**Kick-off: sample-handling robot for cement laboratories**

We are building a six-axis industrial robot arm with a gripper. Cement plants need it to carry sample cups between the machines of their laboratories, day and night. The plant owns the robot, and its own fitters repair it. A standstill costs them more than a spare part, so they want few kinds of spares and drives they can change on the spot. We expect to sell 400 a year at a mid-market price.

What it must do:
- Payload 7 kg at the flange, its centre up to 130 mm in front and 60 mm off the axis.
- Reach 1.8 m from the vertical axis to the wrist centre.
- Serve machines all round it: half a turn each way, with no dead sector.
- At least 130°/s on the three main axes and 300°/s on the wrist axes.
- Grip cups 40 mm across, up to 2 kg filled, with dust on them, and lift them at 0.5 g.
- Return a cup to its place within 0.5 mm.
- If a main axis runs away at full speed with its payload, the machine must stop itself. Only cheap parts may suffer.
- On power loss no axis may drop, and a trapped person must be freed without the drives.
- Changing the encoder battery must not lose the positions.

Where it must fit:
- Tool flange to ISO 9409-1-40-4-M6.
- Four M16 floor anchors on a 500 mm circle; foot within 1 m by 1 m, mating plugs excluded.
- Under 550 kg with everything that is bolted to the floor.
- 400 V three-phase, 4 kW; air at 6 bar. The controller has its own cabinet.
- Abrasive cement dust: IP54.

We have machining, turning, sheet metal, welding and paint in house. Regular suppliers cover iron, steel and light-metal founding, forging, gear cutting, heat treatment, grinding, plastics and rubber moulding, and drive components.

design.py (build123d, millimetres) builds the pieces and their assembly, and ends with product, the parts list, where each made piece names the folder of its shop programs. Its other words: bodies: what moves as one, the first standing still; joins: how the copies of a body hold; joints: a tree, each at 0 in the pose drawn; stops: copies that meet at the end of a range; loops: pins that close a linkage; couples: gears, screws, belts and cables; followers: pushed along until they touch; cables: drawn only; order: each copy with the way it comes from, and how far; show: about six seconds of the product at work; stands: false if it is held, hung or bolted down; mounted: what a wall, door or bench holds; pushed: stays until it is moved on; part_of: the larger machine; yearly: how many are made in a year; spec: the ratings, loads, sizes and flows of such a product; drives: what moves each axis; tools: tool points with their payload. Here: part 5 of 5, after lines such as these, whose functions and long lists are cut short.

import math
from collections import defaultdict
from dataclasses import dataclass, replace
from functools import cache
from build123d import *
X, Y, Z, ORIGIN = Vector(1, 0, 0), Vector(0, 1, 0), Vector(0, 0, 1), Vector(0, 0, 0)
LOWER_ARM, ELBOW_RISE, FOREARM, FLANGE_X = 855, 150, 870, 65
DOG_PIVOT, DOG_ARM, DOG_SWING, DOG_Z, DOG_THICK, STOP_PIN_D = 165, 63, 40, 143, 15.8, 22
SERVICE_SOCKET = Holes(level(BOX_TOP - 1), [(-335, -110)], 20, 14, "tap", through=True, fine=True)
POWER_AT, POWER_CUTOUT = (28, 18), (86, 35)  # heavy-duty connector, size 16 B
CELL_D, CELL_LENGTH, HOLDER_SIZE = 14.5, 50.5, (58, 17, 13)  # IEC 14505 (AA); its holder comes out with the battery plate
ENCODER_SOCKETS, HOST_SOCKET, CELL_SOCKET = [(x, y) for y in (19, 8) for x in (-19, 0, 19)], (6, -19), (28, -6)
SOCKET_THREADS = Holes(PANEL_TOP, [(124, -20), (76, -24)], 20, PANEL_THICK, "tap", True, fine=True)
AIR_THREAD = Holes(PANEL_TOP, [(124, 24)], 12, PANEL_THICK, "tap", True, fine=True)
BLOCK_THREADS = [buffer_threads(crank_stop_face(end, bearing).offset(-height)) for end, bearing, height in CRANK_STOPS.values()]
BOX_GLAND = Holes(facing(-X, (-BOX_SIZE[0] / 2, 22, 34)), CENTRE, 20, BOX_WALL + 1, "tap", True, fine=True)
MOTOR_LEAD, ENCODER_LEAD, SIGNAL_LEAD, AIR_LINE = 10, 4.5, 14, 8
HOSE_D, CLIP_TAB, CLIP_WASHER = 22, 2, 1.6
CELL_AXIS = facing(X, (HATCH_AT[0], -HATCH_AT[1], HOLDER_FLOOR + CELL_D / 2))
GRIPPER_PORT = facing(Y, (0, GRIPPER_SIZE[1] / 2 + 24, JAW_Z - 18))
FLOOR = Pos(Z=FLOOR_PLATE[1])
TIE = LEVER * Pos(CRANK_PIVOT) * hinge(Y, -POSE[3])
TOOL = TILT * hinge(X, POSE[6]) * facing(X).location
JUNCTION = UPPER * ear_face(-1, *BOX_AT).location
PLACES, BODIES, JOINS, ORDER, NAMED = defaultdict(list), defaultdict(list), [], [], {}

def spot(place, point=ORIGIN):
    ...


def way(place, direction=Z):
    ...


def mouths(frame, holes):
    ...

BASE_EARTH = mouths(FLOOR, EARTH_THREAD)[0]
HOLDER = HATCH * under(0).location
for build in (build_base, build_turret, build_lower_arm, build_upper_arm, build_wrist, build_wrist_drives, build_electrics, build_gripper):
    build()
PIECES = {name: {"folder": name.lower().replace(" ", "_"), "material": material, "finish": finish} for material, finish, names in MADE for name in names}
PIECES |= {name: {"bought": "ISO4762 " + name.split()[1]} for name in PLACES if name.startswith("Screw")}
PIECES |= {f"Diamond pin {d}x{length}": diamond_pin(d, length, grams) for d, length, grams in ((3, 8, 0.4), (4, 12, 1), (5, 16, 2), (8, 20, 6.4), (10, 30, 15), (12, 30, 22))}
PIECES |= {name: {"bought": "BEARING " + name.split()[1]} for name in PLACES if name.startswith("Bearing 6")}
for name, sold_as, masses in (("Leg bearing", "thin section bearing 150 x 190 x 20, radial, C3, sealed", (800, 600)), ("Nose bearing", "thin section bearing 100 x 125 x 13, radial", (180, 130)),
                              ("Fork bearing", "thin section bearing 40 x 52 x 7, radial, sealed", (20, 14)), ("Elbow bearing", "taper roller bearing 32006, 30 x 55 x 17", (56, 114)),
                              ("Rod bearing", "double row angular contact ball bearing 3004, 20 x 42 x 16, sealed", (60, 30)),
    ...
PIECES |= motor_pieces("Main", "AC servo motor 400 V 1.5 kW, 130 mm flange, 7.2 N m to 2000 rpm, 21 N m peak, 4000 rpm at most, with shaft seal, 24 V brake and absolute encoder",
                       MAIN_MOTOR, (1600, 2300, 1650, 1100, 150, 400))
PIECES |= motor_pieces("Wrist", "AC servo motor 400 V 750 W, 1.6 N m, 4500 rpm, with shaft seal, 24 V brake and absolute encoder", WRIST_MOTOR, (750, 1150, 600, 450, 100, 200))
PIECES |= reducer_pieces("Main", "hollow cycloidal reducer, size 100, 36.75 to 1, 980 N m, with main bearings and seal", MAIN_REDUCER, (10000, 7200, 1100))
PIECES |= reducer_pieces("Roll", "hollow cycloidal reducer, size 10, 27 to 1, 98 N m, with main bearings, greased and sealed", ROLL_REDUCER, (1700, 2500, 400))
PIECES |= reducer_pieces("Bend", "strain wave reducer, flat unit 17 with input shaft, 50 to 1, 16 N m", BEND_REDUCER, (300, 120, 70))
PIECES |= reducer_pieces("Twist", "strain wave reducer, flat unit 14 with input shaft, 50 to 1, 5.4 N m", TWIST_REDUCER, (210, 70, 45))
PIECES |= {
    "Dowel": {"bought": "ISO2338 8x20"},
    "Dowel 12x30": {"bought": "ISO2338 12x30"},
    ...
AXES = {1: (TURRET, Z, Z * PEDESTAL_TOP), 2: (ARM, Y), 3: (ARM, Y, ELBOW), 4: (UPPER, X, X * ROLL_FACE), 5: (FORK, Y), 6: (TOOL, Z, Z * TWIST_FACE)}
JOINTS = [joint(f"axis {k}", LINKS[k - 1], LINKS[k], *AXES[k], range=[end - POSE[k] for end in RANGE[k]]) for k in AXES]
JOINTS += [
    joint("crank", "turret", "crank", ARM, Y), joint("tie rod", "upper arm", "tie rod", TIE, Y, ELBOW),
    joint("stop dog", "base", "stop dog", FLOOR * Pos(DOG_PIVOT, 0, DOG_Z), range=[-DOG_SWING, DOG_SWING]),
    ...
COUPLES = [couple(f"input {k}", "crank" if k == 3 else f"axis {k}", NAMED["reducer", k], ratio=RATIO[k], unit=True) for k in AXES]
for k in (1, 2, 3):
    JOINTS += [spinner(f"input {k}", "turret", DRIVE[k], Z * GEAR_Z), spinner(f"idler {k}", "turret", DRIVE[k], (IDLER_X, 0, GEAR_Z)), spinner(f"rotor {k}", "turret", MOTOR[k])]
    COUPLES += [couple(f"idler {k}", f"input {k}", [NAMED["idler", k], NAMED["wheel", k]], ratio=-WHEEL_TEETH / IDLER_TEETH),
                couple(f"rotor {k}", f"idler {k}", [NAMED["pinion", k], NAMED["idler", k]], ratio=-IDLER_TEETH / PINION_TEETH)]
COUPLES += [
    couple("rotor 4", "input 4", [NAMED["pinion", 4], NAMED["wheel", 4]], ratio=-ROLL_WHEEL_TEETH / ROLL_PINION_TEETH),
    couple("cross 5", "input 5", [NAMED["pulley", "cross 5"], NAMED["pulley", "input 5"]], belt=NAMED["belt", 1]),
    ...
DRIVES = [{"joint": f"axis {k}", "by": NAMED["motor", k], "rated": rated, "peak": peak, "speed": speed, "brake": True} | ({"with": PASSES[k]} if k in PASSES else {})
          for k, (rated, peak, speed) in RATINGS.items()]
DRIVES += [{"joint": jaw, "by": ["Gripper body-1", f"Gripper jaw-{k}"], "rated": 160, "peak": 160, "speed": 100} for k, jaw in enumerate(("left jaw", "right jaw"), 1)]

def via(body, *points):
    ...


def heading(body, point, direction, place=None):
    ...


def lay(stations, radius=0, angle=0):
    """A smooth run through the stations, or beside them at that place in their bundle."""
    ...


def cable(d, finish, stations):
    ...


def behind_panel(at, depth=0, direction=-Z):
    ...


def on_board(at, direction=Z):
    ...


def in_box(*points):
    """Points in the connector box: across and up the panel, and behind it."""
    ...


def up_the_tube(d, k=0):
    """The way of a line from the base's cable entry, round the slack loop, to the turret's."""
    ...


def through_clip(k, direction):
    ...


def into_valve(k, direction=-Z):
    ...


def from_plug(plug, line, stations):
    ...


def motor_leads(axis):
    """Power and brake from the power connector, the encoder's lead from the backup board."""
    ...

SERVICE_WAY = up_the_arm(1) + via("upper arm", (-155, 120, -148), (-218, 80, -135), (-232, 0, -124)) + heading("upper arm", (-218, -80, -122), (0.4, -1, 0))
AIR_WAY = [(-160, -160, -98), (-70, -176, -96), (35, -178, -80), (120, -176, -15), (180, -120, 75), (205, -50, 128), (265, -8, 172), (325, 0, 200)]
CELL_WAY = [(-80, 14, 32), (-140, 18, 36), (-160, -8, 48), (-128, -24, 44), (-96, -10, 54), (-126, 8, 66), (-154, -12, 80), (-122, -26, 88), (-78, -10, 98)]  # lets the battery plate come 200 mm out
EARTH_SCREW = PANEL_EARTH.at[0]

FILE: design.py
# The controller stands in its own cabinet, with the fuses, the six servo drivers, the brake outputs and the contactors that its stop button opens.
# 400 V, 3 phases, from drivers 1 to 3 (6 A, 12 A peak) and 4 to 6 (2 A, 6 A peak): power connector, motor leads 4 x 1.5 mm2, motors.
# 24 V, 5 A, brake output, or the service connector by hand: power connector, a pair in each motor lead, brakes.
# 5 V, 1 A and serial data: second round socket, backup board, encoder leads, encoders. 3.6 V from the cell keeps their count.
# 24 V, 2 A and inputs: first round socket, signal lead, junction box, valve coil; jaw sensors through the gripper's hose.
# Air, 6 bar: air inlet, air line, valve, two tubes in the gripper's hose. Earth: power connector, earth screws of panel and base, and a core in each motor lead.
# Each motor lead and encoder lead ends in a keyed plug on its motor's cap. The tubes and wires inside a hose are drawn as that hose
CABLES = [lead for axis in AXES for lead in motor_leads(axis)] + [
    cable(SIGNAL_LEAD, "#55565a rubber", behind_panel(SOCKET_THREADS.at[0]) + up_the_tube(SIGNAL_LEAD) + lay(SERVICE_WAY, 4)[1:] + heading("upper arm", Z * 4, -Z, mouths(JUNCTION, BOX_GLAND)[0])),
    cable(AIR_LINE, "#58b4e6 plastic", behind_panel(AIR_THREAD.at[0]) + up_the_tube(AIR_LINE) + lay(SERVICE_WAY, -7)[1:] + via("upper arm", *AIR_WAY) + into_valve(0)),
    from_plug("Round plug", 0, via("upper arm", (175, -138, -150), (262, -135, -98), (304, -135, -17), (308, -116, 76)) + into_valve(1)),
    from_plug("Twin plug", 0, via("upper arm", (160, -132, -108), (258, -106, -68), (326, -96, 0), (335, -94, 82)) + into_valve(2)),
    from_plug("Twin plug", 1, via("upper arm", (165, -112, -168), (275, -60, -145), (370, 10, -96), (345, 92, -20), (310, 88, 90)) + into_valve(3)),
    cable(HOSE_D, "black rubber", into_valve(4, Z) + heading("upper arm", (367, 104, 63), (0.48, 0, -0.88)) + through_clip(2, Y) + via("upper arm", (500, 30, -125))
          + via("forearm", (605, -25, -170), (685, -58, -100)) + through_clip(3, Y) + via("forearm", (647, -50, 91), (607, 24, 123), (636, 98, 116), (743, 120, 104), (890, 50, 152), (1005, 8, 180))
          + heading("flange", ORIGIN, -Z, TOOL * GRIPPER_PORT.location)),
    cable(7, "grey rubber", behind_panel(SOCKET_THREADS.at[1]) + in_box((50, -32, 42), (-20, -36, 40), (-76, -28, 66)) + on_board(HOST_SOCKET, -Z)),
    cable(3, "red rubber", heading("base", (CELL_AXIS.origin.X + 27, 0, HOLDER_SIZE[2]), Z, HOLDER) + in_box(*CELL_WAY) + on_board(CELL_SOCKET, -Z)),
    cable(3, "green rubber", behind_panel((POWER_AT[0] + 38, POWER_AT[1] - 12), 13) + via("base", (-348, -58, 62)) + behind_panel((EARTH_SCREW[0] + 6.5, EARTH_SCREW[1]), 1, Z)),
    cable(3, "green rubber", behind_panel((EARTH_SCREW[0] - 6.5, EARTH_SCREW[1]), 2) + in_box((72, -18, 70), (96, -10, 122)) + heading("base", (6.5, 0, 1.5), -X, BASE_EARTH)),
    cable(5, "grey rubber", behind_panel((POWER_AT[0] + 38, POWER_AT[1] + 12), 13) + via("base", (-340, -84, 112)) + heading("base", Z * -8, Z, mouths(FLOOR, SERVICE_SOCKET)[0])),
]

product = {
    "name": "Six-axis industrial robot with sample gripper",
    "yearly": 400,
    "pieces": PIECES,
    "bodies": dict(BODIES),
    "joins": JOINS,
    "joints": JOINTS,
    "loops": [{"between": ["tie rod", "crank"], "at": spot(TIE), "axis": way(TIE, Y)}],
    "couples": COUPLES,
    "followers": [{"joint": "stop dog", "between": ["Stop pin-1", "Turret pan-1"], "pushed": True}],
    "stops": [{"joint": "stop dog", "at": end, "between": ["Stop pin-1", "Base-1"]} for end in (-DOG_SWING, DOG_SWING)],
    "drives": DRIVES,
    "tools": [{"on": "Tool flange-1", "at": spot(TOOL, Z * FLANGE_X), "payload_kg": 7}],
    "cables": CABLES,
    "order": ORDER,
    "show": [
        {"move": {"axis 2": 48, "axis 3": -42, "axis 5": -6}, "seconds": 1.2},
        {"move": {"left jaw": -6.2, "right jaw": -6.2}, "seconds": 0.3},
        {"move": {"axis 2": 10, "axis 3": -40, "axis 5": 30}, "seconds": 0.8},
        {"move": {"axis 1": -185, "axis 2": 55, "axis 3": -55, "axis 5": 0}, "seconds": 1.8},
        {"move": {"axis 4": 60, "axis 5": 35, "axis 6": 120}, "seconds": 0.7},
        {"move": {f"axis {k}": 0 for k in AXES} | {"left jaw": 0, "right jaw": 0}, "seconds": 1.8},
    ],
    "stands": False,
    "mounted": ["Floor plate-1"],  # by four anchors
    "part_of": "laboratory sample preparation cell",
    "spec": {"grams": 452000, "volts": 400, "watts": 4000, "ip": 54, "mates": [["Tool flange-1", "PCD 40"]]},  # 380 kg arm, 70 kg floor plate, 2 kg gripper and valve
}
